We keep losing jobs to fabricators who weld long frames and trailer chassis, so I want us to sell a floor track with a six-axis welding cobot riding on it, arm included. Our customers are small steel shops. About 40 a year, premium end: uptime comes before price, but no gold plating. The track needs at least 5 m of travel at 0.6 m/s, with no more than 0.2 mm of lost motion. It must fit in an 8.5 m bay. Whatever is bolted down stays within a 750 mm strip, and the covered track is no higher than 180 mm so people can step over it. Floors are up to 10 mm out. No rigid piece over 2.5 m, or it won't go round their corners, and under 550 kg in all.

The arm carries 10 kg anywhere in its reach, which is at least 1.25 m from the shoulder. Base and wrist turn 300° each way. The tool face is ISO 9409-1-50-4-M6, and the torch mounting has to take a 200 N pull away from that face. Our 28 kg wire feeder (full spool, four M6 feet on 140 x 340 mm) rides along, and welding current must not find its way through the machine. If the power fails, nothing drops. If the carriage runs into its end at full speed, nothing breaks. Spatter and grinding dust are everywhere; keep them, and fingers, out of the drive.

The cabinet and welding source exist already: 230 V, 1300 W for track and arm together, with 24 V and 48 V available. For making it we have the usual machine-building setup: our own machining, welding and assembly, plus outside firms for sheet metal, castings, forgings, profiles, plastics, rubber, gears, electronics and coatings.

**Design reasoning**

**What the brief comes down to**

Three loads size the machine: the arm stretched out with 10 kg, a full-speed run into the end stop, and a 200 N pull on the torch. Two limits shape the track: 180 mm of height and 2.5 m for a rigid piece.

**Decisions**

1. **Rack and pinion, not a screw.** A 32 mm ball screw with a 27 mm core, spanning 5.5 m, whirls below 250 rpm even with both ends clamped. At 20 mm lead, 0.6 m/s needs 1800 rpm. A module 2 helical rack has no such limit.
   - The 20-tooth pinion moves 133.33 mm a turn. A 3000 rpm servo through 10:1 gives 666 mm/s.
   - The 750 W motor gives 23.9 Nm at the pinion. On its 21.2 mm radius that is 1125 N. Carriage and rotor act like 298 kg (66 J at 0.666 m/s), which that still accelerates at 3.8 m/s².
   - A jack screw on top of the deck sets the mesh, so play can be taken up without opening the track.

2. **The cable chain lies on its side.** With an 80 mm bend radius and 28 mm thickness, the loop is 2 x 80 + 28 = 188 mm across. Upright, it breaks the 180 mm limit by itself. On its side it is 60 mm high and fits the 196 mm between the beams, with 4 mm to spare each side. The pleated cover then tops out at 150 mm.

3. **Ten extruded aluminium beams in five 1.5 m modules.** The profile has about 2875 mm² of metal, so 15 m weighs 116 kg. The same section in steel weighs about 338 kg and takes the machine from 470 to nearly 700 kg.
   - At 600 m a year a die is justified. It also gives the ledges, grooves and flanges.
   - The seats for rail and rack are skimmed in the set-up that reams the dowel holes, so the dowels hold the gauge.
   - Rails are 2100 mm long. Their joints lie at least 300 mm from the beam joints, so rail bridges beam.
   - Eight 15 mm steel feet stand on hollow levellers with 1 mm of travel down and 13 mm up. The floor anchors pass through them and clamp without tipping the foot.

4. **Two rails 250 mm apart, four blocks 480 mm apart.** The stretched arm tips the carriage with an estimated 308 Nm. Over 250 mm that is 1230 N, or about 620 N a block. Risers ground as a set bring the steel deck level.

5. **An end stop that assumes the motor is still pushing.** Carriage and rotor hold an estimated 66 J, and 3375 N of peak thrust over 16 mm adds 54 J. Two dampers can take 2 x 82 = 164 J, and stop these 120 J with 11 kN. Two 8 mm dowels carry this into the beams at 11,000 / (2 x 50.3) = 109 N/mm².

6. **Pleated bellows with a stiffener in every pleat.** Each has 228 pleats, which go from 3.0 mm closed to 27 mm open. The stiffeners slide on the beams' ribs, so the long cover does not sag into the rack. Sheet skirts close the carriage's sides to 4 mm. One grease nipple outside feeds four blocks and a felt wheel on the rack.

7. **Three joint sizes, one pattern.** Every joint has a hollow 100:1 strain wave gear, a frameless 48 V motor, a brake, two encoder rings and a round drive board. One large size throughout would save parts, but its gear, motor and brake weigh 5.25 kg against 1.01 kg. Three of them at the wrist add 12.7 kg x 9.81 x 1.28 m = 160 Nm at the shoulder.

| Joints | Motor x 100 x 0.85 | Gear, rated / peak | Needed with 10 kg |
|---|---|---|---|
| J1, J2 | 331 Nm | 281 / 433 Nm | 308 Nm at J2 (estimate) |
| J3 | 153 Nm | 140 / 204 Nm | 151 Nm (estimate) |
| J4 to J6 | 56 Nm | 51 / 70 Nm | 18 Nm at J4, payload alone, centred on the tool face |

   J1 stands upright and carries no weight in torque. The brakes hold about 430, 200 and 70 Nm at the output.

8. **Pilots centre, pins only clock.** A round pin beside a close pilot can bind when hole distances scatter. Diamond pins give way toward the pilot. Screw friction carries the torque: at the large output, 12 x 15 kN x 0.15 x 0.042 m = 1130 Nm.

9. **Links from tube and sand castings.** The upper arm is a 135 mm tube, the forearm an 86 mm one, both bonded and screwed at the ends. At the forearm's root, 204 Nm puts 204,000 / (π x 42² x 16) = 2.3 N/mm² into the bond.

10. **Loose leads through hollow joints.** Five silicone leads pass along the axes of J1 to J5, and the bus lead alone along that of J6, and twist there. A comb on each board takes pull and twist off the plugs. Slip rings would wear and add length at every joint.

11. **Feeder and torch.** The feeder's shelf reaches out past the pedestal, and acetal bushes insulate all four feet. The torch holder is a 30 x 10 mm aluminium strip. A 200 N pull acts 178 mm from its root: 35,600 / 500 = 71 N/mm².

**Making it at 40 a year**

- Steel plates and sheet: laser-cut, then bent or drilled in jigs. No tooling to pay off.
- Deck and pedestal: welded first. The deck's riser seats are then milled and the pedestal's plates ground, so weld distortion does not reach the guides or the arm.
- Joint housings and elbow: A356 in sand, four patterns for seven castings, one core each, necks tapered to draw. Seats are milled from three sides.
- Flanges, motor housings, caps and arm base: turned 6061. Rotor shafts: turned 42CrMo4, all seats in one chucking.
- Bought: rails, blocks, racks, gearbox, servo, gears, motors, brakes, encoders, chain, bellows, feeder and torch.

**Putting it together**

1. Dowel and screw each module's beams to feet and splice tie from above. Set the modules down one after another and level them.
2. Fit rails, racks and switch cams. Lay the chain and run on the blocks.
3. Lower the deck with its brackets, bolt it to the blocks, drop in the drive and set the mesh.
4. Fit stops, bellows, end plates and skirts, then pedestal and feeder.
5. Build six joint cartridges on the bench. Slide them into their housings and join the arm from the base outward.
6. Plug in the leads, fit combs and caps, then the torch. Close the pedestal's hatch last.

For service, each joint's cap opens onto its board and plugs. Only magnets, stators, cable tubes and arm tubes are bonded inside the arm.

**Against the brief**

- Travel 5500 mm, speed 666 mm/s: met.
- Lost motion: 0.1 mm in the mesh plus 5 arcmin x 21.2 mm = 0.03 mm in the gearbox and 0.02 x 21.2 / 9.5 = 0.045 mm at the pinion's key, 0.18 of 0.2 mm. To be tested.
- Length 7550 mm, bolted-down width 640 mm, cover 150 mm (163 mm at full levelling): met.
- Floor 10 mm out: met, 14 mm of adjustment.
- Longest rigid piece 2100 mm: met. Mass about 470 kg: met by estimate.
- Reach 610 + 670 + 143 = 1423 mm to the last wrist axis: met.
- 10 kg anywhere: missed for continuous work at full stretch. J2 and J3 exceed rated torque there, though not peak. A torch alone is far lighter. Cut the forearm by 100 mm and the upper arm by 70 mm: 1253 mm of reach remain, and payload and wrist drives alone take 13 kg x 9.81 x 0.1 m = 13 Nm off J3, which leaves an estimated 138 of its 140 Nm. J2 and J3 have to be worked out anew from the weights of the parts they carry, and one that stays above its rated torque needs a larger gear and housing.
- Turning: base and wrist ±360°, met. Life of the twisting leads is to be tested.
- Tool face: met, with four M6 on 50 mm round a 31.5 mm pilot. 200 N on the torch mounting: met, 71 N/mm² where 5052-H32 yields at 130 or more. In the worst pose the same pull puts 200 x 0.35 = 70 Nm on J4, all of its peak torque, and with the arm's own weight it takes J2 and J3 beyond theirs. All three have to be worked out for it and get larger gears where it overloads them.
- Feeder: met, on four feet at 140 x 340 mm. Its 275 N acts 300 mm beyond the deck's edge and puts 82,400 / (150 x 8² / 6) = 52 N/mm² into the shelf's adapter plate, if only the 150 mm under the boom carry; S235 yields at 235.
- Welding current: feeder and torch are insulated; resistance to be tested.
- Power failure: met at rest: every driven axis has a spring-applied or power-off brake, and the arm's hold 430, 200 and 70 Nm against 308, 151 and 18 Nm. How far a moving arm sinks first has to be worked out.
- End stop: the dampers take the energy, 164 J against 120 J. But 11 kN slow the carriage at (11,000 - 3375) / 298 = 25.6 m/s², and an arm stretched across the track then loads J1 with about 308 x 25.6 / 9.81 = 804 Nm, beyond its gear's 433 Nm: missed. Dampers with a longer stroke are needed; 500 mm of spare travel leave room. Whether the feeder's shelf stands the jolt is to be tested.
- 1300 W: missed if all runs at full rating. 750 + 48 x 12 = 1326 W before losses. Draw in real duty is to be measured. The controller must cap what track and arm draw together at 1300 W, losses included, which slows them when both work hard.
- Spatter and dust: to be tested. Fingers: missed, as a test finger can still reach the track drive. It needs a further guard: every way in for the finger has to be traced and closed before release.
- Uptime: not shown; the life of gears, chain and bellows has to be worked out.
- Price: not costed.

Feet and splice ties still have unbroken laser-cut edges, which call for gloves in assembly. The laser cutter must break them before painting.

**Reachable drive, overloaded arm**

The model that follows has none of these five changes yet. Guard, dampers, edges and arm hold up its release; the power cap is a controller setting and can wait until the first track is commissioned.

design.py (build123d, millimetres) builds the pieces and their assembly, and ends with product, the parts list, where each made piece names the folder of its shop programs. Its other words: bodies: what moves as one, the first standing still; joins: how the copies of a body hold; joints: a tree, each at 0 in the pose drawn; stops: copies that meet at the end of a range; couples: gears, screws, belts and cables; cables: drawn only; order: each copy with the way it comes from, and how far; show: about six seconds of the product at work; stands: false if it is held, hung or bolted down; mounted: what a wall, door or bench holds; slings: cloth or cord fast to two bodies; yearly: how many are made in a year; spec: the ratings, loads, sizes and flows of such a product; drives: what moves each axis; tools: tool points with their payload. Part 1 of 4:

FILE: design.py
"""Floor track with a six-axis welding cobot: rack and pinion drive, two profile rails, bellows."""

import math
from dataclasses import dataclass
from functools import cache

from build123d import *


# ---- Fasteners; all screws and nuts of carriage and arm are set with medium thread locker
PITCH = {3: 0.5, 4: 0.7, 5: 0.8, 6: 1, 8: 1.25, 10: 1.5, 12: 1.75, 16: 1.5, 20: 1.5}
TAP_DRILL = {3: 2.5, 4: 3.3, 5: 4.2, 6: 5, 8: 6.8, 10: 8.5, 12: 10.2, 16: 14.5, 20: 18.5}
CLEAR = {3: 3.4, 4: 4.5, 5: 5.5, 6: 6.6, 8: 9, 10: 11}
HEAD = {3: 5.5, 4: 7, 5: 8.5, 6: 10, 8: 13, 10: 16}
KEY = {3: 2.5, 4: 3, 5: 4, 6: 5, 8: 6, 10: 8, 12: 6}
SINK = 2.24  # an ISO 10642 head, in thread diameters
LEAD_IN = 0.5
SLIP, PILOT_PLAY = 0.04, 0.07  # come off a shaft, and off a wide spigot, that is pushed home by hand
TIGHT = 0.01  # is added to a journal: k5 in a bearing
DOWEL_D, PIN_PLAY = 8, 0.02  # a dowel is pressed into one piece; its hole in the other is reamed this much larger
DIAMOND_LAND, DIAMOND_FLAT, DIAMOND_PLAY = 0.2, 30, 0.02  # a diamond pin's head: its lands' width in diameters, its flats' angle, and what comes off its size
CLINCH_HOLE = 6.4  # for an M5 clinch nut

# ---- Frame
MODULE, MODULES, BEAM_GAP = 1500, 5, 1
BEAM_L, TRACK_END = MODULE - BEAM_GAP, (MODULE * MODULES - BEAM_GAP) / 2
FEET, FOOT_PITCH = 8, 1055
FOOT_W, FOOT_Y, FOOT_T, FOOT_Z = 110, 230, 15, 4
TONGUE_W, TONGUE_Y = 60, 410
# An M10 resin anchor passes through each hollow leveller and clamps it to the floor. A foot can be set 1 mm lower and 13 mm higher.
LEVELLERS, LEVELLER_D, LEVELLER_H, LEVELLER_PAD = [(0, 205), (0, -205)], 20, 42, 44
TONGUE_SCREW_AT, TONGUE_SCREW_H, PAD_D, PAD_T = (0, -380), 28, 36, 3
BEAM_Z = FOOT_Z + FOOT_T
BEAM_IN, BEAM_OUT, BEAM_H, BEAM_WALL, BEAM_BASE = 98, 143, 85, 6, 16
LEDGE_IN, LEDGE_T, RIB_H = 63, 12, 3
SEAT_Z = BEAM_Z + BEAM_H
# On each foot and each half of a splice tie, a dowel sets the beam's flange to gauge and two screws from above clamp it.
FLANGE_OUT, FLANGE_T, FLANGE_HOLE_Y, FOOT_SCREW_X = 164, 8, 153, 35
SPLICE_W, SPLICE_T = 220, FOOT_T
GROOVE_Z, GROOVE_W, GROOVE_DEPTH = 3, 2.4, 5
TRAY_T, TRAY_W, TRAY_PITCH = 2, 205, 2 * TRACK_END / MODULES
TRAY_TOP = BEAM_Z + GROOVE_Z + TRAY_T
END_T = 8
END_SCREWS, END_THREAD = [(125, 8), (125, 79)], 14  # (y, z) in a beam's end
MULTIPOLE_AT, MULTIPOLE_CUT, MULTIPOLE_HOLES = (28, 58), (82, 35), (103, 32)  # size 16 B housing
WELD_SOCKET_AT, GAS_AT = (-72, 58), (-45, 105)
EARTH_AT, DECK_EARTH = (36, 110), (162, 0)  # on the connector plate and under the deck
LUG_T, LUG_L, TOOTHED_T = 1, 16, 0.6

# ---- Guides: size 25 profile rails with flanged blocks
RAIL_Y, RAIL_W, RAIL_H, RAIL_L, RAIL_PITCH = 125, 23, 22, 2100, 60
RAIL_BORE_D, RAIL_BORE_DEPTH = 11, 9
BLOCK_X, BLOCK_W, BLOCK_L, BLOCK_H, BLOCK_HOLES = 240, 70, 84, 36, (45, 57)
GREASE_PORT_Z = 29
RISER_L, RISER_T, RISER_SCREWS = 60, 15.5, [(-12, 0), (12, 0)]  # ground as a set of four
RISER_SEAT, RISER_SEAT_DEPTH = (76, 90, 14), 0.5  # milled into the deck after welding

# ---- Rack and pinion: module 2 helical, 133.33 mm a turn
GEAR_MODULE, PINION_TEETH, FELT_TEETH, PRESSURE_ANGLE, BACKLASH = 2, 20, 18, 20, 0.1
TOOTH_PITCH = 20 / 3
HELIX = math.acos(math.pi * GEAR_MODULE / TOOTH_PITCH)
PINION_R, FELT_R = (teeth * TOOTH_PITCH / math.tau for teeth in (PINION_TEETH, FELT_TEETH))
RACKS, RACK_L, RACK_H, RACK_HOLE_PITCH = 6, 1000, 24, 125
RACK_BACK, RACK_HOLE_Y, RACK_LINE, RACK_BORE_DEPTH = 79, 71, 57, 7
MESH_Z = SEAT_Z + RACK_H / 2
PINION_W, FELT_W = 26, 22

# ---- Carriage; its sizes along the track count from its middle
CARRIAGE_X, HALF_STROKE = 1800, 2750
DECK_L, DECK_W, DECK_T = 600, 440, 15
DECK_UNDER = SEAT_Z + BLOCK_H + RISER_T - RISER_SEAT_DEPTH
DECK_TOP = DECK_UNDER + DECK_T
BLOCK_BORE = (15, 9)  # counterbore of the block screws
APRON_X, APRON_T = 296, 12  # the plates that close the carriage's ends and strike the buffers
STRIKER_Y, STRIKER_Z, ARCH_Y, ARCH_Z = 52, 87, 146, 131
SKIRT_Y, SKIRT_Z, SKIRT_T, SKIRT_FLANGE = 168, 46, 2, 30
SKIRT_L, SKIRT_GAP = 2 * (APRON_X - APRON_T) - 1, 4  # a lip shuts fingers out between skirt and beam
SKIRT_SCREWS = [(x, 187) for x in (-255, -85, 85, 255)]
CABLE_WAY = 110

# ---- Bellows
BELLOWS_Y, BELLOWS_TOP, BELLOWS_Z = 165, 150, 38
PLEATS, LEAF, FOLD, FABRIC_T = 228, 17.5, 0.8, 0.3
STIFFENER_T, STIFFENER_W = 1, 20.5  # a PVC frame in every pleat, which the beams' outer faces guide
GLIDER_Y, GLIDER_W, GLIDER_Z = 96, 24, SEAT_Z + RIB_H + 0.04  # its two legs slide on the beams' ribs, from end plate to end plate
FRAME_T, FRAME_SCREWS = 5, [(y, z) for y in (-155.5, 155.5) for z in (50, 98)]
EAR_Y, EAR_SCREWS = 181, [(y, z) for y in (-174, 174) for z in (50, 135)]  # on the carriage, where a driver passes beside the pleats

# ---- Stops and switches
# At full speed the carriage and the motor's rotor hold 66 J, and the motor's peak force adds 54 J over the buffers' 16 mm.
# Two buffers of 82 J each take these 120 J with 11 kN, which two dowels pass into the beams.
BUFFER_D, BUFFER_L, BUFFER_Y, BUFFER_Z, BUFFER_STUD = 40, 40, 25, 3, 10
BUFFER_PLATE = (2 * BUFFER_Y + BUFFER_D + 10, BUFFER_D, 12)
STOP_X = HALF_STROKE + APRON_X + BUFFER_L
STOP_T, STOP_BACK, STOP_EARS = 20, 114, 34
STOP_HOLES, STOP_DOWEL_X = [24.5 * RACK_HOLE_PITCH, 25.5 * RACK_HOLE_PITCH], 25 * RACK_HOLE_PITCH
CAM_X, CAM = 23 * RACK_HOLE_PITCH, (160, 15, 24)
SENSOR, SENSOR_X, SENSOR_HOLES = (40, 16, 24), (-120, -70, 70), 28  # home, near limit, far limit; the limits switch 25 mm before the buffers

# ---- Drive
DRIVE_X, DRIVE_Y = -168, PINION_R - RACK_LINE
DRIVE_PLATE, DRIVE_PLATE_R, DRIVE_PLATE_Y = (146, 160, 10), 6, -11
DRIVE_SLOTS, DRIVE_SLOT_L = [(x, y) for x in (-63, 63) for y in (-76, 54)], 13
WELL, WELL_R, WELL_WALL, WELL_FLOOR, OUT_OF_MESH = 102, 17, 5, 10, 5
GEARBOX_Z = ARCH_Z + WELL_FLOOR
GEARBOX_SQ, GEARBOX_PILOT, GEARBOX_PCD, GEARBOX_L = 90, 80, 100, 121  # 90 mm planetary gearbox flange, with its holes tapped M6
SHAFT_D, SHAFT_OUT, SHAFT_COLLAR, KEY_W, KEY_L, KEY_TOP = 19, 38, 7, 6, 22, 12  # DIN 6885 key
SERVO_SQ, SERVO_PILOT, SERVO_PCD, SERVO_L, SERVO_FLANGE = 110, 95, 130, 190, 12  # 110 mm servo flange
SERVO_CAP, SERVO_BOX, SERVO_BOX_Z = (98, 36), (26, 50, 70), 110
SPACER_OD, END_WASHER = 27, (28, 4)
ADJUSTER, ADJUSTER_AT, JACK_Z, JACK_L = (50, 20, 15), (DRIVE_X, 55), 7, 40  # on top of the deck, behind the gearbox

# ---- Lubrication
FELT_X, FELT_Y, FELT_BORE = -66, FELT_R - RACK_LINE, 14
FELT_BRACKET_Z, FELT_BRACKET_W, FELT_STEP, FELT_SCREWS = 130, 36, 22, [(46, -9), (46, 9)]
BRACKET_T, AXLE_D, AXLE_HOLE, AXLE_WASHER_T = 3, 10, 10.5, 2
MANIFOLD, MANIFOLD_Y, GALLERY_Y = (60, 25, 25), 153, -5
MANIFOLD_SCREWS, OUTLETS = [(-21, 6), (21, 6)], (-20, -10, 0, 10, 20)
FITTING_L, FITTING_THREAD, FITTING_GRIP = 10, 4, 7
ELBOW_FITTING, NIPPLE_L = (14, 8), 24  # the reach and the height of its mouth; the nipple stands 19 mm out of the skirt

# ---- Cable chain, lying on its side between the beams
CHAIN_R, CHAIN_T, CHAIN_W, CHAIN_WALL, CHAIN_LINK = 80, 28, 60, 2, 50
CHAIN_X, CHAIN_SLACK, CHAIN_LUG, CHAIN_SCREW_Y = 185, 50, 14, 53
CHAIN_END_L, CHAIN_PIN, CHAIN_PIN_X = 20, 10, 32
CHAIN_Z = TRAY_TOP + 0.5
CHAIN_SCREW_Z = (CHAIN_Z + 15, CHAIN_Z + 45)
TOW_T, TOW_STEM, TOW_FLANGE, TOW_SCREWS = 5, (12, LEDGE_IN - 2), 38, [(22, 23), (22, 50)]
TOW_X = CHAIN_X + CHAIN_LUG + TOW_T
ANCHOR_FLANGE, ANCHOR_SCREWS = 36, [(-24, -50), (-24, -30)]

# ---- Pedestal
PEDESTAL_X, PLATE_SQ, FOOT_PLATE_T, TOP_PLATE_T = 95, 270, 11.5, 15.5  # both plates are ground flat after welding
COLUMN, COLUMN_WALL, COLUMN_R, COLUMN_H = 160, 6, 12, 238
COLUMN_Z = DECK_TOP + FOOT_PLATE_T
ARM_Z = COLUMN_Z + COLUMN_H + TOP_PLATE_T
PEDESTAL_SCREWS = [(x, y) for x in (-110, 110) for y in (-112, 112)]
PEDESTAL_DOWELS = [(0, -112), (0, 112)]
ARM_CABLE_HOLE = 60
HATCH, HATCH_R, HATCH_LAP, HATCH_T = (90, 150), 10, 16, 2  # on the far side
HATCH_SCREWS = [(x, z) for x in (-53, 53) for z in (-83, 83)]
JUNCTION, JUNCTION_SCREWS = (64, 80, 34), [(x, z) for x in (-24, 24) for z in (-30, 30)]
SERVO_GLANDS = [(42, 175), (42, 205)]  # (y, height) in the column's walls
FEEDER_GLANDS = [(y, z) for z in (125, 165) for y in (20, 50)]
GLANDS = {16: (10, 19), 20: (13, 24)}  # by thread: the thickest cable, and the size across flats

# ---- Feeder shelf
ADAPTER, ADAPTER_X = (135, 350, 8), 307
ADAPTER_SCREWS = [(-35, y) for y in (-125, -40, 40, 125)]
BOOM, BOOM_AT = (385, 150, 12), (512, 55)
BOOM_SCREWS = [(x, y) for x in (-180, -150) for y in (-55, 55)]
SHELF, SHELF_AT = (260, 470, 10), (588, 77)
SHELF_SCREWS = [(x, y) for x in (-85, 85) for y in (-72, 28)]
FEEDER_FEET = [(x, y) for x in (-60, 80) for y in (-140, 200)]
SHELF_Z = DECK_TOP + ADAPTER[2] + BOOM[2]
BUSH_D, BUSH_COLLAR, BUSH_T = 12, 24, 4
FEEDER_Z = SHELF_Z + SHELF[2] + BUSH_T
FEEDER_W, FEEDER_X = 184, 12
DRUM_AT, DRUM_R, DRUM_X = (-172, 200), 178, (-66, 80)  # (y, z) from the middle of the feeder's underside
FEEDER_SILL, FEEDER_LATCH = (-185, 125, 240, 18), (-155, 164)  # on its side: y, z, length and height; y, z
SPOOL = (300, 100, 52)  # EN ISO 544 S300 spool

# ---- Arm
BASE_D, BASE_H, BASE_FOOT, BASE_CONE, BASE_PCD = 220, 84, 14, 68, 192
BASE_POCKET_D, BASE_POCKET_Z = 16, 12
UPPER_ARM, FOREARM = 610, 670
GAP, SEAL_SQUEEZE = 6, 0.7  # between two links, and how far the seal's lip is pressed back
SEAL_STRETCH, SEAL_GRIP = 0.022, 2.8  # how far a seal is stretched over its flange: as a share, and in millimetres at most
SPIGOT, SOCKET_DEPTH, SCREW_SETBACK = 15, 16, 8
NECK_TAPER, CORE_R = 3, 2.5
CAP_SEAT, CAP_LEDGE, CAP_LAND, CAP_SPIGOT, CAP_BORE = 2, 6, 7, 5, (6.5, 2.5)  # the drive board passes each joint's opening
UPPER_TUBE_D, UPPER_TUBE_BORE, UPPER_TUBE_WALL, TUBE_SPIGOT = 135, 123, 5, 24  # the wall at its bored ends
FOOT_RING_H, FOOT_RING_BAND, TOP_RING_H = 40, 18, 14
FOREARM_D, FOREARM_WALL = 86, 5
TOOL_FLANGE_L, TOOL_SOCKET_Z = 36, 21  # the socket stands on the flange's side, so that a tool of any width seats
TOOL_BOSS, TOOL_BOSS_H, TOOL_PILOT, TOOL_PCD, TOOL_PIN = 63, 6, 31.5, 50, 6  # ISO 9409-1-50-4-M6
WAVE_KEY, WAVE_KEY_DEPTH = (4, 10), 2.5  # DIN 6885 key of the wave generator
END_FLOAT = 0.5  # the rear bearing alone locates a rotor shaft: its front end slides in the wave generator, this far from the step
BOARD_D, BOARD_HOLE, BOARD_T, BOARD_PCD, STANDOFF = 66, 19, 2, 57, 10
LEAD_ANGLE, LEAD_HOLE, BOARD_NOTCH = 150, 6, (22, 12)  # the way of the motor's and the brake's leads
SOCKETS = {"motor": (26, 270), "brake": (27.5, 176), "neck power": (26, 30), "neck bus": (26.5, 316), "tube power": (26, 146), "tube bus": (27, 95)}  # radius and angle on the board
PLUG_H, PLUG_PITCH = 18, 3  # Micro-Fit 3.0, mated
BEND = 3.2  # of a cable, in diameters
# The two encoder rings lie on opposite sides of the board; the field of their 1.5 mm poles has died away 3 mm from their faces.
RING_D, RING_L, RING_GAP, RING_TRACK = 34.5, 7, 1.4, 27
CORE_D, BUS_D, COMB_T, COMB_X, COMB_W = 2, 3, 2, 36.5, 12
LANES = [(CORE_D, (-0.5, -3), -8), (CORE_D, (3.5, -3), -4), (CORE_D, (-0.5, 3), 0), (CORE_D, (3.5, 3), 4), (BUS_D, (-4.5, 0), 8.5)]  # diameter, place in the tube, y toward the neck
# In the large joints a bar leads the heat of the board's switches into the motor housing.
HEAT_BAR, HEAT_BAR_W, HEAT_PAD, HEAT_PAD_SQUEEZE = (18, 42, 56), 20, (14, 3), 0.3  # the radii of its tip, heel and back; the pad's length and thickness
POSE = {"J2": 3.5, "J3": 94, "J4": 12, "J5": 15, "J6": 11}

# ---- Torch
HOLDER_T, HOLDER_W, HOLDER_BEND_R = 10, 30, 16
HOLDER_RUNS, HOLDER_BENDS = (56, 122, 52), (36, -18)  # flange, slope, eye
HOLDER_EYE, TORCH_SEAT, TORCH_D, TORCH_L = 70, 36, 56, 92
CENTRING_D, CENTRING_PLAY = 20, 0.03  # the ring that centres the holder in the flange's pilot
TORCH_PIN, TORCH_PIN_R, TORCH_PIN_ANGLE = (4, 14), 23, 110  # a dowel and a diamond pin let the torch in one way only
NECK_STUB, NECK_KEY, NECK_SCREW_Z = (16, 44), (4, 10), -12  # the neck is keyed in the torch body and locked by a set screw
TORCH_NECK, NECK_BEND, NECK_BEND_R, NOZZLE = (18, 80), 45, 60, (22, 62)


@dataclass(frozen=True)
class Knuckle:
    """A cast housing: a barrel along -Z from its front face, and a neck along +X."""

    d: float
    wall: float
    to_neck: float  # from the front face to the neck's axis
    length: float
    corner: float
    cap_d: float
    crown: float
    blend: float
    neck_d: float
    to_mouth: float  # from the barrel's axis to the neck's mouth


@dataclass(frozen=True)
class Socket:
    """A bore that takes the next link's spigot, with countersunk radial screws and a radial dowel of the same size."""

    outside: float
    bore: float
    spigot_wall: float
    screw: float
    screw_length: float
    screws: int


@dataclass(frozen=True)
class Size:
    """One size of joint; Z runs from the housing's front face toward the output. All of it lies inside."""

    name: str
    shell: Knuckle
    socket: Socket
    gear_d: float  # the strain wave gear's flange
    gear_t: float
    gear_pcd: float
    gear_screw: tuple  # diameter, length, count
    gear_length: float
    body_d: float  # gear body and stator
    out_d: float
    out_pcd: float
    out_screw: tuple
    web: float  # of the output flange
    ring_t: float  # of the housing's shoulder
    motor_wall: float
    stator_l: float
    rotor_d: float
    hub_d: float  # the shaft in the wave generator
    bearing: tuple  # bore, outside, width, inner ring's outside
    tube: tuple  # the cable tube's outside and bore
    brake: tuple  # diameter, thickness, screw circle, screw, screw length
    ring_seat: float  # of the motor's encoder ring on the shaft
    motor_lead: float  # the diameter of each of its three wires
    neck_way: float  # how far from the axis the leads turn into the neck

    z_gear = property(lambda j: -j.gear_screw[0] - 1)
    z_flange = property(lambda j: j.z_gear - j.gear_t)
    z_shoulder = property(lambda j: j.z_flange - j.gear_screw[0])
    z_stator = property(lambda j: -j.gear_length - 3 - j.stator_l)
    z_wall = property(lambda j: j.z_stator - 2)
    z_bearing = property(lambda j: j.z_wall - 2)
    z_brake = property(lambda j: j.z_bearing - j.bearing[2])
    z_posts = property(lambda j: j.z_brake - j.brake[1])
    z_board = property(lambda j: j.z_posts - STANDOFF)
    motor_d = property(lambda j: j.body_d + 2 * j.motor_wall)
    shoulder_d = property(lambda j: j.motor_d + 2)
    collar_d = property(lambda j: (j.socket.outside + j.socket.bore) / 2)
    lead_at = property(lambda j: polar(j.body_d * 0.4 + 1, LEAD_ANGLE))
    z_plugs = property(lambda j: j.z_board - BOARD_T)
    flats = property(lambda j: j.ring_seat + 0.2)  # across the two that drive the brake disc
    pin = property(lambda j: (j.gear_screw[0], 2 * j.web, j.gear_screw[0] - 1))  # head, length, shank: one diamond pin clocks both housings on the gear, and one the flange
    case_pin_at = property(lambda j: (j.gear_pcd / 2, 0))
    out_pin_angle = property(lambda j: 180 / j.out_screw[2])
    out_pin_at = property(lambda j: polar(j.out_pcd / 2, j.out_pin_angle))


Z_OUT, TUBE_HEAD = 3, 1.8  # the face of the gear's output ring, and of the cable tube in it
LARGE = Size("Large", Knuckle(170, 6, 95, 180, 60, 96, 6, 6, 170, 102), Socket(170, 156, 10, 5, 16, 12),
             gear_d=142, gear_t=17, gear_pcd=132, gear_screw=(5, 30, 12), gear_length=48, body_d=110,
             out_d=104, out_pcd=84, out_screw=(8, 20, 12), web=8, ring_t=12, motor_wall=4, stator_l=36, rotor_d=70,
             hub_d=36, bearing=(25, 37, 7, 28.8), tube=(17, 14), brake=(80, 18, 70, 4, 25), ring_seat=22, motor_lead=2.4, neck_way=70)
MEDIUM = Size("Medium", Knuckle(120, 5, 75, 137, 34, 84, 5, 5, 120, 80), Socket(120, 110, 7, 4, 10, 12),
              gear_d=110, gear_t=14, gear_pcd=102, gear_screw=(4, 25, 12), gear_length=37, body_d=85,
              out_d=80, out_pcd=62, out_screw=(6, 16, 12), web=7, ring_t=10, motor_wall=3, stator_l=26, rotor_d=54,
              hub_d=36, bearing=(25, 37, 7, 28.8), tube=(17, 14), brake=(80, 14, 70, 4, 20), ring_seat=22, motor_lead=2.2, neck_way=53)
SMALL = Size("Small", Knuckle(94, 4, 73, 123, 18, 82, 4, 4, 94, 64), Socket(94, 84, 7, 4, 10, 8),
             gear_d=80, gear_t=10, gear_pcd=74, gear_screw=(3, 20, 12), gear_length=27, body_d=60,
             out_d=56, out_pcd=42, out_screw=(4, 12, 12), web=5, ring_t=9, motor_wall=3, stator_l=20, rotor_d=36,
             hub_d=26, bearing=(20, 32, 7, 23.8), tube=(15, 13), brake=(64, 14, 50, 3, 20), ring_seat=18, motor_lead=1.8, neck_way=COMB_X)
ELBOW = Knuckle(120, 5, 60, 112, 12, 108, 5, 4, 94, 78)
TUBE_SOCKET = Socket(UPPER_TUBE_D, UPPER_TUBE_D - 2 * UPPER_TUBE_WALL, 7, 4, 10, 8)
UPPER_TUBE_L = UPPER_ARM - LARGE.shell.to_mouth - FOOT_RING_H - TOP_RING_H - MEDIUM.shell.to_mouth
FOREARM_TUBE_L = FOREARM - ELBOW.to_mouth - SMALL.shell.to_mouth + 2 * SOCKET_DEPTH

UP = (Align.CENTER, Align.CENTER, Align.MIN)
DOWN = (Align.CENTER, Align.CENTER, Align.MAX)
FLIP = Rot(180, 0, 0)


# ======== Sketches and features that many pieces use


def polar(radius, angle):
    return radius * math.cos(math.radians(angle)), radius * math.sin(math.radians(angle))


def circle_of(pcd, count, start=0):
    return [polar(pcd / 2, start + 360 * k / count) for k in range(count)]


def row(pitch, count):
    return [(k - (count - 1) / 2) * pitch for k in range(count)]


def corners(length, width):
    return [(x, y) for x in row(length, 2) for y in row(width, 2)]


def mirrored(half):
    """A closed outline from its half on the side of the positive first coordinate."""
    return half + [(-p[0], *p[1:]) for p in reversed(half)]


def outline(points, plane=Plane.XY):
    """A face through points (u, v); a third number rounds that corner."""
    with BuildSketch() as sketch:
        with BuildLine():
            Polyline(*[p[:2] for p in points], close=True)
        make_face()
        for radius in {p[2] for p in points if len(p) > 2}:
            spots = [p for p in points if p[2:] == (radius,)]
            fillet([v for v in sketch.vertices() if any(math.dist(p[:2], (v.X, v.Y)) < 1e-6 for p in spots)], radius)
    return plane * sketch.sketch


def turned(points):
    """A half section (diameter, z), to be revolved about Z."""
    return outline([(p[0] / 2, *p[1:]) for p in points], Plane.XZ)


def revolved(section):
    with BuildPart() as part:
        revolve(turned(section), Axis.Z)
    return part.part


def bore(d, depth):
    Cylinder(d / 2, depth, align=DOWN, mode=Mode.SUBTRACT)


def blind_depth(d, thread):
    return thread + 3 * PITCH[d]


def blind_thread(d, thread):
    bore(d, thread)
    bore(TAP_DRILL[d], blind_depth(d, thread))


@cache
def countersink(d, depth):
    return revolved([(0, 1), (SINK * d, 1), (SINK * d, 0), (CLEAR[d], (CLEAR[d] - SINK * d) / 2), (CLEAR[d], -depth), (0, -depth)])


def countersunk(d, depth):
    """A clearance hole for an ISO 10642 screw whose head lies flush."""
    add(countersink(d, depth), mode=Mode.SUBTRACT)


def on_face(points, z, under=False):
    """Places on a level face, with Z out of the metal."""
    return [Pos(*p, z) * (FLIP if under else Pos()) for p in points]


def outward(radius, z, angle=0):
    """A place on a cylinder about Z, with its own Z outward."""
    return Rot(0, 0, angle) * Pos(radius, 0, z) * Rot(0, 90, 0)


def radial(socket, z, radius=None):
    """The place of a socket's dowel, and after it those of its screws."""
    angles = [0] + [(k + 0.5) * 360 / socket.screws for k in range(socket.screws)]
    return [outward(radius or socket.outside / 2 - 0.2, z, angle) for angle in angles]


def socket_holes(socket, seats):
    (pin, *screws), depth = seats, (socket.outside - socket.bore) / 2 + 1
    with Locations(screws):
        countersunk(socket.screw, depth)
    with Locations(pin * Pos(0, 0, 1)):
        bore(socket.screw + PIN_PLAY, depth + 1)


def bent(points, thickness, radius):
    """The edge of a bent sheet along the points of its middle line."""
    with BuildSketch() as sketch:
        with BuildLine():
            FilletPolyline(*points, radius=radius + thickness / 2)
            offset(amount=thickness / 2, side=Side.BOTH)
        make_face()
        for end, before in ((points[0], points[1]), (points[-1], points[-2])):
            with Locations(Pos(*end) * Rot(0, 0, math.degrees(math.atan2(end[1] - before[1], end[0] - before[0])))):
                Rectangle(thickness, 2 * thickness, align=(Align.MIN, Align.CENTER), mode=Mode.SUBTRACT)
    return sketch.sketch


# ======== Standard parts


def hexagon(across_flats, plane=Plane.XY):
    with BuildSketch() as sketch:
        RegularPolygon(across_flats / 2, 6, major_radius=False)
    return plane * sketch.sketch


@cache
def cap_screw(d, length):
    with BuildPart() as screw:
        Cylinder(d / 2, length, align=DOWN)
        Cylinder(HEAD[d] / 2, d, align=UP)
        extrude(hexagon(KEY[d], Plane.XY.offset(d)), -0.55 * d, mode=Mode.SUBTRACT)
    return screw.part


@cache
def flat_screw(d, length):
    with BuildPart() as screw:
        revolve(turned([(0, 0), (SINK * d, 0), (d, (1 - SINK) * d / 2), (d, -length), (0, -length)]), Axis.Z)
        extrude(hexagon(0.6 * d), -0.44 * d, mode=Mode.SUBTRACT)
    return screw.part


@cache
def button_screw(d, length):
    with BuildPart() as screw:
        revolve(turned([(0, 0.55 * d), (0.8 * d, 0.55 * d), (1.6 * d, 0.28 * d), (1.9 * d, 0.08 * d), (1.9 * d, 0), (d, 0), (d, -length), (0, -length)]), Axis.Z)
        extrude(hexagon(0.6 * d, Plane.XY.offset(0.55 * d)), -0.35 * d, mode=Mode.SUBTRACT)
    return screw.part


@cache
def set_screw(d, length):
    with BuildPart() as screw:
        Cylinder(d / 2, length, align=DOWN)
        extrude(hexagon(d / 2), -0.39 * length, mode=Mode.SUBTRACT)
    return screw.part


@cache
def nut(d, across_flats, height):
    with BuildPart() as part:
        extrude(hexagon(across_flats), height)
        Hole(d / 2)
    return part.part


@cache
def ring(outside, inside, height):
    with BuildPart() as part:
        Cylinder(outside / 2, height, align=UP)
        Hole(inside / 2)
    return part.part


@cache
def dowel(d, length):
    with BuildPart() as pin:
        Cylinder(d / 2, length, align=UP)
        chamfer(pin.edges().filter_by(GeomType.CIRCLE), d / 10)
    return pin.part


@cache
def diamond_pin(d, length, shank_d):
    """Half of it is a round m6 shank. Its head bears on two lands, at +Y and -Y, and floats along X, the line to the pilot or dowel that it goes with."""
    shank, head, middle, lead = shank_d + TIGHT, d - DIAMOND_PLAY, length / 2, d / 10
    land, slope = DIAMOND_LAND * d / 2, math.tan(math.radians(DIAMOND_FLAT))
    tip = math.sqrt((head / 2) ** 2 - land**2) + land / slope
    with BuildPart() as pin:
        revolve(turned([(0, middle), (head, middle), (head, length - lead), (head - 2 * lead, length), (0, length)]), Axis.Z)
        extrude(outline([(tip * slope, 0), (0, tip), (-tip * slope, 0), (0, -tip)]), length, both=True, mode=Mode.INTERSECT)
        revolve(turned([(0, 0), (shank - 2 * lead, 0), (shank, lead), (shank, middle), (0, middle)]), Axis.Z)
    return pin.part


@cache
def parallel_key(width, length):
    with BuildPart() as key:
        with BuildSketch():
            SlotOverall(length, width - 0.02)
        extrude(amount=width)
    return key.part


@cache
def make_clinch_nut():
    return revolved([(5, -0.9), (CLINCH_HOLE, -0.9), (CLINCH_HOLE, 0), (8.7, 0), (8.7, 2), (5, 2)])


@cache
def cable_gland(d):
    cable, flats = GLANDS[d]
    with BuildPart() as gland:
        revolve(turned([(0, -8), (d, -8), (d, 0), (d - 0.8, 0), (d - 0.8, 5.5), (flats + 2.2, 5.5), (flats + 2.2, 20), (d - 0.8, 25), (0, 25)]), Axis.Z)
        extrude(hexagon(flats), 3.5)
        Hole(cable / 2)
    return gland.part


@cache
def make_grease_fitting():
    """DIN 71412 A, M6, with a long shank."""
    with BuildPart() as fitting:
        revolve(turned([(0, -5), (6, -5), (6, 0), (5, 0), (5, NIPPLE_L - 4), (6.5, NIPPLE_L - 2.5), (4.5, NIPPLE_L), (0, NIPPLE_L)]), Axis.Z)
        extrude(hexagon(7), NIPPLE_L - 7)
        Hole(1)
    return fitting.part


@cache
def tube_fitting(d):
    """Straight push-in fitting for 3 mm tube."""
    with BuildPart() as fitting:
        revolve(turned([(0, -FITTING_THREAD), (d, -FITTING_THREAD), (d, 0), (7, 0), (7, FITTING_L), (0, FITTING_L)]), Axis.Z)
        extrude(hexagon(8), 4)
        Hole(0.9)
        with Locations((0, 0, FITTING_L)):
            bore(3, FITTING_GRIP)
    return fitting.part


@cache
def make_elbow_fitting():
    """Swivel elbow M5 for 3 mm tube; its mouth points to +Y."""
    reach, height = ELBOW_FITTING
    with BuildPart() as fitting:
        revolve(turned([(0, -FITTING_THREAD), (5, -FITTING_THREAD), (5, 0), (7.5, 0), (7.5, height + 4), (0, height + 4)]), Axis.Z)
        extrude(hexagon(8), 3.5)
        with Locations((0, 0, height)):
            bore(1.8, height + FITTING_THREAD)
        with Locations(Pos(0, reach, height) * Rot(-90, 0, 0)):
            Cylinder(3.5, reach, align=DOWN)
            bore(3, FITTING_GRIP)
            bore(1.6, reach)
    return fitting.part


@cache
def make_earth_lug():
    """DIN 46234 ring terminal, 5 - 6."""
    with BuildPart() as lug:
        with BuildSketch():
            Circle(5)
            Rectangle(5, LUG_L, align=(Align.CENTER, Align.MIN))
        extrude(amount=LUG_T)
        Hole(2.65)
        with BuildSketch(Plane.XZ.offset(-LUG_L)), Locations((0, 3)):
            Circle(2.8)
            Circle(2, mode=Mode.SUBTRACT)
        extrude(amount=6)
    return lug.part


@cache
def make_standoff():
    with BuildPart() as post:
        extrude(hexagon(5.5), STANDOFF)
        Cylinder(1.5, 6, align=DOWN)
        with Locations((0, 0, STANDOFF)):
            bore(3, 7)
    return post.part


# ======== Frame


def beam_outline(stock=0):
    """The extrusion (y, z); stock is left on the seats of rail and rack, and on the rib between them."""
    top, rail_side, rack_side = BEAM_H + stock, RAIL_Y - RAIL_W / 2 + stock, RACK_BACK - stock
    under = BEAM_H - LEDGE_T
    groove = [(0, GROOVE_W), (GROOVE_DEPTH, GROOVE_W), (GROOVE_DEPTH, 0), (0, 0)]
    return [(BEAM_IN, 0), (FLANGE_OUT, 0), (FLANGE_OUT, FLANGE_T), (BEAM_OUT, FLANGE_T), (BEAM_OUT, top),
            (rail_side, top), (rail_side, top + RIB_H), (rack_side, top + RIB_H), (rack_side, top),
            (LEDGE_IN, top), (LEDGE_IN, under), (BEAM_IN - BEAM_WALL, under), (BEAM_IN, under - BEAM_WALL),
            *[(BEAM_IN + y, GROOVE_Z + z) for y, z in groove]]


def beam_chambers():
    low, high, cut = BEAM_BASE, BEAM_H - LEDGE_T, 3
    middle, half = (low + high) / 2, (BEAM_OUT - BEAM_IN) / 2 - BEAM_WALL
    return [[((BEAM_IN + BEAM_OUT) / 2 + y, z) for y, z in mirrored([(half - cut, z0), (half, z0 + cut), (half, z1 - cut), (half - cut, z1)])]
            for z0, z1 in ((low, middle - BEAM_WALL / 2), (middle + BEAM_WALL / 2, high))]


def on_any_beam(places):
    """Where places along the track fall on a beam; all ten are alike."""
    return sorted({side * math.remainder(x, MODULE) for x in places for side in (-1, 1)})


def screws_beside(dowels):
    return [(x + side * FOOT_SCREW_X, y) for x, y in dowels for side in (-1, 1)]


BEAM_HOLES = [(x, RAIL_Y) for x in row(RAIL_PITCH, MODULE // RAIL_PITCH)] + [(x, RACK_HOLE_Y) for x in row(RACK_HOLE_PITCH, MODULE // RACK_HOLE_PITCH)]
BEAM_END_HOLES = [Pos(side * BEAM_L / 2, y, z) * Rot(0, side * 90, 0) for side in (-1, 1) for y, z in END_SCREWS]
FLANGE_DOWELS = [(x, FLANGE_HOLE_Y) for x in on_any_beam(row(FOOT_PITCH, FEET))]
LEDGE_DOWELS = [(x, RACK_HOLE_Y) for x in on_any_beam([STOP_DOWEL_X])]
FOOT_DOWELS = [(0, -FLANGE_HOLE_Y), (0, FLANGE_HOLE_Y)]
SPLICE_DOWELS = corners(MODULE - 2 * FLANGE_DOWELS[-1][0], 2 * FLANGE_HOLE_Y)


@cache
def make_beam():
    with BuildPart() as beam:
        extrude(outline(beam_outline(), Plane.YZ), BEAM_L / 2, both=True)
        for chamber in beam_chambers():
            extrude(outline(chamber, Plane.YZ), BEAM_L / 2, both=True, mode=Mode.SUBTRACT)
        with Locations(on_face(BEAM_HOLES, BEAM_H)):
            bore(6, LEDGE_T)
        with Locations(screws_beside(FLANGE_DOWELS)):
            Hole(CLEAR[8] / 2)
        with Locations(FLANGE_DOWELS + LEDGE_DOWELS):
            Hole((DOWEL_D + PIN_PLAY) / 2)
        with Locations(BEAM_END_HOLES):
            blind_thread(6, END_THREAD)
    return beam.part


@cache
def make_foot():
    half = [(TONGUE_W / 2, -TONGUE_Y, 14), (TONGUE_W / 2, -FOOT_Y, 8), (FOOT_W / 2, -FOOT_Y, 8), (FOOT_W / 2, FOOT_Y, 8)]
    with BuildPart() as foot:
        extrude(outline(mirrored(half)), FOOT_T, dir=(0, 0, 1))
        for d, spots in ((LEVELLER_D, LEVELLERS), (12, [TONGUE_SCREW_AT]), (8, screws_beside(FOOT_DOWELS)), (DOWEL_D, FOOT_DOWELS)):
            with Locations(spots):
                Hole(d / 2)
    return foot.part


@cache
def make_splice_tie():
    with BuildPart() as tie:
        with BuildSketch():
            RectangleRounded(SPLICE_W, 2 * BELLOWS_Y, 8)
        extrude(amount=SPLICE_T)
        for d, spots in ((8, screws_beside(SPLICE_DOWELS)), (DOWEL_D, SPLICE_DOWELS)):
            with Locations(spots):
                Hole(d / 2)
    return tie.part


@cache
def make_leveller():
    with BuildPart() as leveller:
        revolve(turned([(0, 0), (LEVELLER_PAD, 0), (LEVELLER_PAD, PAD_T - 1), (LEVELLER_PAD - 2, PAD_T), (LEVELLER_D, PAD_T), (LEVELLER_D, LEVELLER_H), (0, LEVELLER_H)]), Axis.Z)
        Hole(CLEAR[10] / 2)
        extrude(hexagon(12, Plane.XY.offset(LEVELLER_H)), -10, mode=Mode.SUBTRACT)
    return leveller.part


@cache
def make_tongue_screw():
    with BuildPart() as screw:
        revolve(turned([(0, 0), (PAD_D, 0), (PAD_D, PAD_T / 2), (PAD_D - 8, PAD_T), (12, PAD_T), (12, TONGUE_SCREW_H), (0, TONGUE_SCREW_H)]), Axis.Z)
        extrude(hexagon(KEY[12], Plane.XY.offset(TONGUE_SCREW_H)), -5, mode=Mode.SUBTRACT)
    return screw.part


TRAY_HOLES = [(CHAIN_X + x, y) for x, y in ANCHOR_SCREWS]


@cache
def make_tray():
    with BuildPart() as tray:
        with BuildSketch():
            RectangleRounded(TRAY_PITCH - 0.2, TRAY_W, 2)
            with Locations(TRAY_HOLES):
                Circle(CLEAR[5] / 2, mode=Mode.SUBTRACT)
            with GridLocations(250, 0, 6, 1):  # drains
                SlotOverall(60, 8, mode=Mode.SUBTRACT)
        extrude(amount=TRAY_T)
    return tray.part


# Plates that stand across the track are drawn flat: their X is the track's y, their Y its z.
END_PLATE_HOLES = [(side * y, BEAM_Z + z) for side in (-1, 1) for y, z in END_SCREWS]
MULTIPOLE_SCREWS = [(MULTIPOLE_AT[0] + y, MULTIPOLE_AT[1] + z) for y, z in corners(*MULTIPOLE_HOLES)]


@cache
def make_end_plate():
    with BuildPart() as plate:
        extrude(outline(mirrored([(BELLOWS_Y, BEAM_Z, 4), (BELLOWS_Y, BELLOWS_TOP, 4)])), END_T, dir=(0, 0, 1))
        with Locations(END_PLATE_HOLES):
            Hole(CLEAR[6] / 2)
        with Locations(FRAME_SCREWS):
            Hole(CLEAR[4] / 2)
    return plate.part


@cache
def make_connector_plate():
    with BuildPart() as plate:
        add(make_end_plate())
        with BuildSketch():
            with Locations(MULTIPOLE_AT):
                RectangleRounded(*MULTIPOLE_CUT, 3)
        extrude(amount=END_T, mode=Mode.SUBTRACT)
        for d, spots in ((4, MULTIPOLE_SCREWS), (5, [EARTH_AT]), (20, [WELD_SOCKET_AT]), (12, [GAS_AT])):
            with Locations(spots):
                Hole(d / 2)
    return plate.part


@cache
def make_multipole_socket():
    with BuildPart() as socket:
        with BuildSketch():
            RectangleRounded(113, 43, 4)
            with Locations(corners(*MULTIPOLE_HOLES)):
                Circle(CLEAR[4] / 2, mode=Mode.SUBTRACT)
        extrude(amount=4)
        with BuildSketch():
            RectangleRounded(93, 43, 5)
        extrude(amount=29)
        with Locations((0, 0, 29)):
            Box(84, 34, 16, align=DOWN, mode=Mode.SUBTRACT)
        with BuildSketch():
            RectangleRounded(80, 34, 3)
        extrude(amount=-16)
        with Locations((0, 0, 13)), GridLocations(9, 14, 8, 2):
            Cylinder(1.25, 12, align=UP)
    return socket.part


@cache
def make_weld_socket():
    with BuildPart() as socket:
        revolve(turned([(0, -20), (20, -20), (20, 0), (32, 0), (32, 18), (13, 18), (13, -6), (0, -6)]), Axis.Z)
    return socket.part


@cache
def make_gas_coupling():
    with BuildPart() as coupling:
        revolve(turned([(0, -22), (7, -22), (7, -10), (12, -10), (12, 0), (16, 0), (16, 28), (0, 28)]), Axis.Z)
        extrude(hexagon(17), 7)
        Hole(2.5)
    return coupling.part


# ======== Guides, rack and stops


def rail_outline(play=0):
    half = RAIL_W / 2 + play
    return mirrored([(half, 0), (half, 6), (half - 3.5, 9.5), (half - 3.5, 12.5), (half, 16), (half, 19.5), (half - 2.5, RAIL_H + play)])


RAIL_HOLES = row(RAIL_PITCH, RAIL_L // RAIL_PITCH)
RACK_HOLES = row(RACK_HOLE_PITCH, RACK_L // RACK_HOLE_PITCH)


@cache
def make_rail():
    with BuildPart() as rail:
        extrude(outline(rail_outline(), Plane.YZ), RAIL_L / 2, both=True)
        with Locations([(x, 0, RAIL_H) for x in RAIL_HOLES]):
            CounterBoreHole(3.5, RAIL_BORE_D / 2, RAIL_BORE_DEPTH)
    return rail.part


@cache
def make_rail_cap():
    with BuildPart() as plug:
        Cylinder(RAIL_BORE_D / 2, 2.5, align=DOWN)
    return plug.part


@cache
def make_block():
    body = [(23.5, 5.5), (23.5, 20), (26, 22), (BLOCK_W / 2, 22), (BLOCK_W / 2, BLOCK_H)]
    with BuildPart() as block:
        extrude(outline(mirrored(body), Plane.YZ), 29, both=True)
        extrude(outline(mirrored([(23, 6), (23, BLOCK_H - 1, 3)]), Plane.YZ), BLOCK_L / 2, both=True)  # ball returns and wipers
        extrude(outline(rail_outline(0.04), Plane.YZ), BLOCK_L / 2, both=True, mode=Mode.SUBTRACT)
        with Locations(on_face(corners(*BLOCK_HOLES), BLOCK_H)):
            bore(8, 14)
        with Locations(Pos(BLOCK_L / 2, 0, GREASE_PORT_Z) * Rot(0, 90, 0)):
            bore(6, 8)
    return block.part


@cache
def make_riser():
    with BuildPart() as riser:
        with BuildSketch():
            RectangleRounded(RISER_L, BLOCK_W + 2, 3)
        extrude(amount=RISER_T)
        with Locations(corners(*BLOCK_HOLES)):
            Hole(CLEAR[8] / 2)
        with Locations(RISER_SCREWS):
            Hole(2.5)
    return riser.part


FLANK = math.tan(math.radians(PRESSURE_ANGLE)) / math.cos(HELIX)  # slope of a tooth's flank in the plane of rotation


@cache
def make_rack():
    """The pitch line lies on y = 0 and the teeth point to +Y; at mid height a gap lies on x = 0."""
    tip, root, back = GEAR_MODULE, -1.25 * GEAR_MODULE, RACK_LINE - RACK_BACK
    gap = [(side * (TOOTH_PITCH / 4 + y * FLANK), y) for side, y in ((-1, tip), (-1, root), (1, root), (1, tip))]
    teeth = [(middle + x, y) for middle in row(TOOTH_PITCH, round(RACK_L / TOOTH_PITCH) + 5) for x, y in gap]
    with BuildPart() as rack:
        extrude(outline([(teeth[0][0], back), *teeth, (teeth[-1][0], back)]), RACK_H, dir=(math.sin(HELIX), 0, math.cos(HELIX)), both=True)
        Box(RACK_L, 4 * RACK_H, RACK_H, mode=Mode.INTERSECT)
        with Locations([(x, RACK_LINE - RACK_HOLE_Y, RACK_H / 2) for x in RACK_HOLES]):
            CounterBoreHole(3.5, 5.5, RACK_BORE_DEPTH)
    return rack.part


def helical_gear(teeth, width, backlash):
    """Involute teeth about Z, centred on z = 0, where one tooth points to -Y."""
    pitch_r = teeth * TOOTH_PITCH / math.tau
    base_r, root_r, tip_r = pitch_r * math.cos(math.atan(FLANK)), pitch_r - 1.25 * GEAR_MODULE, pitch_r + GEAR_MODULE
    involute = lambda r: math.tan(math.acos(base_r / r)) - math.acos(base_r / r)
    half = lambda r: math.degrees((TOOTH_PITCH / 2 - backlash) / (2 * pitch_r) + involute(pitch_r) - involute(max(r, base_r)))
    radii = [root_r] + [base_r + (tip_r - base_r) * k / 4 for k in range(5)]
    twist = math.degrees(width * math.tan(HELIX) / pitch_r)
    with BuildSketch(Plane.XY.offset(-width / 2)) as section:
        with BuildLine():
            for k in range(teeth):
                middle = k * 360 / teeth - 90 - twist / 2
                rising, falling = ([polar(r, middle + side * half(r)) for r in radii] for side in (-1, 1))
                Spline(*rising)
                Line(rising[-1], falling[-1])
                Spline(*falling)
                Line(falling[0], polar(root_r, middle + 360 / teeth - half(root_r)))
        make_face()
    return Solid.extrude_linear_with_rotation(section.sketch.face(), (0, 0, -width / 2), (0, 0, width), twist)


@cache
def make_pinion():
    with BuildPart() as pinion:
        add(helical_gear(PINION_TEETH, PINION_W, BACKLASH))
        Hole(SHAFT_D / 2)
        Box(KEY_TOP + 0.3, KEY_W, PINION_W, align=(Align.MIN, Align.CENTER, Align.CENTER), mode=Mode.SUBTRACT)
    return pinion.part


STOP_SCREWS = [(x - STOP_X, y) for x in STOP_HOLES for y in (-RACK_HOLE_Y, RACK_HOLE_Y)]
STOP_DOWELS = [(STOP_DOWEL_X - STOP_X, y) for y in (-RACK_HOLE_Y, RACK_HOLE_Y)]
BUFFER_HOLES = [(-BUFFER_Y, 0), (BUFFER_Y, 0)]


@cache
def make_stop_plate():
    side, notch = RACK_BACK - 0.2, STRIKER_Y + 4
    half = [(STOP_BACK, side, 4), (-STOP_EARS, side, 4), (-STOP_EARS, notch, 4), (BUFFER_PLATE[2], notch, 4)]
    with BuildPart() as plate:
        extrude(outline(half + [(x, -y, r) for x, y, r in reversed(half)]), STOP_T, dir=(0, 0, 1))
        with Locations(on_face(STOP_SCREWS, STOP_T)):
            countersunk(6, STOP_T)
        with Locations(STOP_DOWELS):
            Hole(DOWEL_D / 2)
    return plate.part


@cache
def make_buffer_plate():
    """Backs the whole base of both buffers."""
    with BuildPart() as plate:
        with BuildSketch():
            RectangleRounded(*BUFFER_PLATE[:2], 4)
        extrude(amount=BUFFER_PLATE[2])
        with Locations(BUFFER_HOLES):
            Hole(4)
    return plate.part


@cache
def make_buffer():
    with BuildPart() as buffer:
        revolve(turned([(0, -BUFFER_STUD), (8, -BUFFER_STUD), (8, 0), (BUFFER_D, 0), (BUFFER_D, BUFFER_L, 5), (0, BUFFER_L)]), Axis.Z)
    return buffer.part


CAM_SCREWS = [(x, 0) for x in row(RACK_HOLE_PITCH, 2)]


@cache
def make_switch_cam():
    with BuildPart() as cam:
        Box(*CAM, align=UP)
        with Locations(on_face(CAM_SCREWS, CAM[2])):
            countersunk(6, CAM[2])
    return cam.part


@cache
def make_sensor():
    with BuildPart() as sensor:
        Box(*SENSOR, align=DOWN)
        chamfer(sensor.edges().filter_by(Axis.Z), 1.5)
        with Locations(on_face([(x, 0) for x in row(SENSOR_HOLES, 2)], -SENSOR[2], under=True)):
            CounterBoreHole(CLEAR[4] / 2, 4, 5)
    return sensor.part


# ======== Bellows


def stiffeners(length):
    return [length / 2 + x for x in row((length - STIFFENER_T) / PLEATS, PLEATS + 1)]


def pleats(length):
    """The section of fabric and stiffeners, as (x, how far in from the crests)."""
    crests = stiffeners(length)
    bay = (crests[1] - crests[0] - STIFFENER_T) / 2
    run = bay - FOLD / 2
    depth = math.sqrt(LEAF**2 - run**2)
    outer = [(bay, 0), (FOLD / 2, depth)]
    inner = [(bay, STIFFENER_W), (bay, FABRIC_T * LEAF / run), (FOLD / 2 + FABRIC_T * (LEAF - run) / depth, depth + FABRIC_T)]
    faces = [[((a + b) / 2 - x, inset) for a, b in zip(crests, crests[1:]) for x, inset in mirrored(half)] for half in (outer, inner)]
    return [(0, 0), *faces[0], (length, 0), (length, STIFFENER_W), *faces[1][::-1], (0, STIFFENER_W)]


def over_track(section, hem):
    """A section (x, inset) at the near hem, at both mitres and at the far hem."""
    spots = [[(x, side * (BELLOWS_Y - inset), BELLOWS_TOP - inset if mitre else hem) for x, inset in section] for side, mitre in ((-1, 0), (-1, 1), (1, 1), (1, 0))]
    return [Face(Wire.make_polygon(points)) for points in spots]

def bellows(length):
    """Pleated cover between its two end frames, to which its first and last fold are bonded."""
    sections = over_track(pleats(length), BELLOWS_Z)
    with BuildPart() as cover:
        loft(sections, ruled=True, clean=False)
        with BuildSketch(Plane.XY.offset(GLIDER_Z)):
            with Locations([(x, y) for x in stiffeners(length)[1:-1] for y in (-GLIDER_Y, GLIDER_Y)]):
                Rectangle(STIFFENER_T, GLIDER_W)
        extrude(amount=BELLOWS_TOP - STIFFENER_W - GLIDER_Z, clean=False)
    return cover.part


LONG_BELLOWS, SHORT_BELLOWS = (TRACK_END - APRON_X - 2 * FRAME_T + side * CARRIAGE_X for side in (1, -1))


@cache
def make_near_bellows():
    return bellows(LONG_BELLOWS)


@cache
def make_far_bellows():
    return bellows(SHORT_BELLOWS)


def end_frame(half_width, holes, d):
    with BuildPart() as frame:
        extrude(outline(mirrored([(ARCH_Y, ARCH_Z, 2), (ARCH_Y, BELLOWS_Z), (half_width, BELLOWS_Z), (half_width, BELLOWS_TOP)])), FRAME_T, dir=(0, 0, 1))
        with Locations(holes):
            Hole(d / 2)
    return frame.part


@cache
def make_bellows_frame():
    return end_frame(BELLOWS_Y, FRAME_SCREWS, 4)


@cache
def make_bellows_flange():
    return end_frame(EAR_Y, EAR_SCREWS, CLEAR[4])


# ======== Carriage


def shifted(points, x, y):
    return [(x + u, y + v) for u, v in points]


BLOCKS = corners(2 * BLOCK_X, 2 * RAIL_Y)
BLOCK_SCREWS = [p for block in BLOCKS for p in shifted(corners(*BLOCK_HOLES), *block)]
ADJUSTER_SCREWS = [(x, 0) for x in row(32, 2)]
SENSOR_SCREWS = [(at + x, RACK_HOLE_Y) for at in SENSOR_X for x in row(SENSOR_HOLES, 2)]
DECK_THREADS = {10: shifted(PEDESTAL_SCREWS, PEDESTAL_X, 0), 8: shifted(DRIVE_SLOTS, DRIVE_X, DRIVE_Y) + shifted(ADAPTER_SCREWS, ADAPTER_X, 0), 6: shifted(ADJUSTER_SCREWS, *ADJUSTER_AT)}
DECK_BLIND_THREADS = {4: SENSOR_SCREWS, 5: shifted(FELT_SCREWS, FELT_X, FELT_Y) + shifted(MANIFOLD_SCREWS, 0, MANIFOLD_Y) + [DECK_EARTH]}
DECK_THREAD_DEPTH = 9.5
DECK_DOWELS, DECK_TOW_HOLES = shifted(PEDESTAL_DOWELS, PEDESTAL_X, 0), shifted(TOW_SCREWS, TOW_X, 0)
DECK_RISER_HOLES = [p for block in BLOCKS for p in shifted(RISER_SCREWS, *block)]
DECK_SUNK_HOLES = DECK_TOW_HOLES + DECK_RISER_HOLES + [(side * x, side * y) for side in (-1, 1) for x, y in SKIRT_SCREWS]


@cache
def make_deck():
    with BuildPart() as deck:
        with BuildSketch():
            RectangleRounded(DECK_L, DECK_W, 8)
            with Locations((DRIVE_X, DRIVE_Y + 2)):
                RectangleRounded(WELL + 2, WELL + 2 * OUT_OF_MESH - 2, WELL_R + 1, mode=Mode.SUBTRACT)
            with Locations((PEDESTAL_X, 0)):
                RectangleRounded(CABLE_WAY, CABLE_WAY, 15, mode=Mode.SUBTRACT)
        extrude(amount=DECK_T)
        with BuildSketch(), Locations(BLOCKS):
            RectangleRounded(*RISER_SEAT)
        extrude(amount=RISER_SEAT_DEPTH, mode=Mode.SUBTRACT)
        with Locations(on_face(BLOCK_SCREWS, DECK_T)):
            CounterBoreHole(CLEAR[8] / 2, BLOCK_BORE[0] / 2, BLOCK_BORE[1])
        with Locations(on_face(DECK_SUNK_HOLES, DECK_T)):
            countersunk(5, DECK_T)
        with Locations(DECK_DOWELS):
            Hole(DOWEL_D / 2)
        for d, spots in DECK_THREADS.items():
            with Locations(spots):
                Hole(d / 2)
        for d, spots in DECK_BLIND_THREADS.items():
            with Locations(on_face(spots, 0, under=True)):
                blind_thread(d, DECK_THREAD_DEPTH)
    return deck.part


@cache
def make_apron():
    half = [(STRIKER_Y, STRIKER_Z, 4), (STRIKER_Y, ARCH_Z, 4), (ARCH_Y, ARCH_Z, 4), (ARCH_Y, BELLOWS_Z, 2), (EAR_Y, BELLOWS_Z, 2), (EAR_Y, DECK_UNDER)]
    with BuildPart() as apron:
        extrude(outline(mirrored(half)), APRON_T, dir=(0, 0, 1))
        with Locations(EAR_SCREWS):
            Hole(2)
    return apron.part


MANIFOLD_Z = DECK_UNDER - MANIFOLD[2] / 2
SKIRT_LINE = [(SKIRT_Y + SKIRT_FLANGE, DECK_UNDER - SKIRT_T / 2), (SKIRT_Y + SKIRT_T / 2, DECK_UNDER - SKIRT_T / 2), (SKIRT_Y + SKIRT_T / 2, SKIRT_Z + SKIRT_T / 2),
              (BEAM_OUT + SKIRT_GAP, SKIRT_Z + SKIRT_T / 2)]
GREASE_WINDOW = (12, MANIFOLD_Z)


@cache
def make_near_skirt():
    with BuildPart() as skirt:
        extrude(Plane.YZ * bent(SKIRT_LINE, SKIRT_T, SKIRT_T), SKIRT_L / 2, both=True)
        with Locations(on_face(SKIRT_SCREWS, DECK_UNDER)):
            bore(CLINCH_HOLE, SKIRT_T)
    return skirt.part


@cache
def make_far_skirt():
    """The near one."""
    with BuildPart() as skirt:
        add(make_near_skirt())
        with Locations(Pos(0, SKIRT_Y, GREASE_WINDOW[1]) * Rot(90, 0, 0)):
            bore(GREASE_WINDOW[0], SKIRT_T)
    return skirt.part


# ======== Drive; Z counts from the gearbox's flange face

GEARBOX_SCREWS, SERVO_SCREWS = circle_of(GEARBOX_PCD, 4, 45), circle_of(SERVO_PCD, 4, 45)
DRIVE_FLANGE_Z = DECK_TOP - GEARBOX_Z
DRIVE_TOP_Z = DRIVE_FLANGE_Z + DRIVE_PLATE[2]


@cache
def make_drive_plate():
    with BuildPart() as plate:
        with BuildSketch(Plane.XY.offset(DRIVE_FLANGE_Z)):
            with Locations((0, DRIVE_PLATE_Y)):
                RectangleRounded(*DRIVE_PLATE[:2], DRIVE_PLATE_R)
            with Locations(DRIVE_SLOTS):
                SlotOverall(DRIVE_SLOT_L, CLEAR[8], rotation=90, mode=Mode.SUBTRACT)
        extrude(amount=DRIVE_PLATE[2])
        with BuildSketch(Plane.XY.offset(-WELL_FLOOR)):
            RectangleRounded(WELL, WELL, WELL_R)
        extrude(amount=WELL_FLOOR + DRIVE_FLANGE_Z)
        with BuildSketch():
            RectangleRounded(WELL - 2 * WELL_WALL, WELL - 2 * WELL_WALL, WELL_R - WELL_WALL)
        extrude(amount=DRIVE_TOP_Z, mode=Mode.SUBTRACT)
        bore(GEARBOX_PILOT, WELL_FLOOR)
        Cone(GEARBOX_PILOT / 2, GEARBOX_PILOT / 2 + LEAD_IN, LEAD_IN, align=DOWN, mode=Mode.SUBTRACT)
        with Locations(on_face(GEARBOX_SCREWS, -WELL_FLOOR, under=True)):
            countersunk(6, WELL_FLOOR)
    return plate.part


def square_flange(side, diagonal, z):
    with BuildSketch() as sketch:
        Rectangle(side, side)
        Circle(diagonal / 2, mode=Mode.INTERSECT)
    return Plane.XY.offset(z) * sketch.sketch


@cache
def make_gearbox_case():
    body = [(0, -5), (GEARBOX_PILOT - SLIP, -5), (GEARBOX_PILOT - SLIP, 0), (GEARBOX_SQ - 1, 0), (GEARBOX_SQ - 1, 50), (86, 51), (86, 78), (GEARBOX_SQ - 1, 79), (GEARBOX_SQ - 1, 100), (0, 100)]
    room = [(0, -5), (25.06, -5), (25.06, 34), (72, 34), (72, 72), (20.06, 72), (20.06, 82), (50, 82), (50, GEARBOX_L - 5), (SERVO_PILOT, GEARBOX_L - 5), (SERVO_PILOT, GEARBOX_L), (0, GEARBOX_L)]
    with BuildPart() as case:
        revolve(turned(body), Axis.Z)
        extrude(square_flange(GEARBOX_SQ, 116, 0), 14)
        extrude(square_flange(SERVO_SQ, 146, GEARBOX_L), -21)
        revolve(turned(room), Axis.Z, mode=Mode.SUBTRACT)
        with Locations(on_face(GEARBOX_SCREWS, 0, under=True)):
            bore(6, 14)
        with Locations(on_face(SERVO_SCREWS, GEARBOX_L)):
            bore(8, 21)
    return case.part


KEY_SEAT = Pos(KEY_TOP - KEY_W, 0, PINION_W / 2 - SHAFT_OUT + 0.5) * Rot(0, 90, 0)


@cache
def make_gearbox_output():
    """Shaft with its keyway, carrier and three planets."""
    end, shaft = 0.5 - SHAFT_OUT, SHAFT_D - 0.01
    with BuildPart() as output:
        revolve(turned([(0, end), (shaft, end), (shaft, -SHAFT_COLLAR), (25, -SHAFT_COLLAR), (25, 34.05), (66, 34.05), (66, 50), (0, 50)]), Axis.Z)
        with Locations(on_face(circle_of(40, 3), 50)):
            Cylinder(15.5, 20, align=UP)
        add(parallel_key(KEY_W, KEY_L).moved(KEY_SEAT), mode=Mode.SUBTRACT)
        with Locations(Pos(0, 0, end) * FLIP):
            bore(6, 16)  # DIN 332 centre hole
    return output.part


@cache
def make_gearbox_input():
    """Sun gear and clamping hub."""
    with BuildPart() as hub:
        revolve(turned([(0, 51), (8, 51), (8, 70.5), (26, 70.5), (26, 71.95), (20, 71.95), (20, 82.05), (42, 82.05), (42, 112), (SHAFT_D, 112), (SHAFT_D, 85), (0, 85)]), Axis.Z)
        with Locations((0, 0, 85)):
            Box(KEY_TOP + 0.3, KEY_W, 27, align=(Align.MIN, Align.CENTER, Align.MIN), mode=Mode.SUBTRACT)
    return hub.part


@cache
def make_servo_case():
    notch, half = 38, SERVO_SQ / 2
    side = [(notch, -half), (notch, -notch, 6), (half, -notch), (half, notch), (notch, notch, 6), (notch, half)]
    room = [(0, -4), (20.06, -4), (20.06, 20), (57, 20), (57, 125), (20.06, 125), (20.06, 142), (82, 142), (82, 152), (20.06, 152), (20.06, SERVO_L), (0, SERVO_L)]
    with BuildPart() as case:
        extrude(square_flange(SERVO_SQ, 146, 0), SERVO_FLANGE)
        extrude(outline(mirrored(side)), SERVO_L, dir=(0, 0, 1))
        chamfer(case.edges().group_by(Axis.Z)[-1], 4)
        Cylinder((SERVO_PILOT - SLIP) / 2, 4, align=DOWN)
        with BuildSketch(Plane.YZ.offset(-half)):
            with Locations((0, SERVO_BOX_Z)):
                RectangleRounded(*SERVO_BOX[1:], 8)
        extrude(amount=-SERVO_BOX[0], taper=6)
        revolve(turned(room), Axis.Z, mode=Mode.SUBTRACT)
        with Locations(on_face(SERVO_SCREWS, SERVO_FLANGE)):
            bore(CLEAR[8], SERVO_FLANGE)
    return case.part
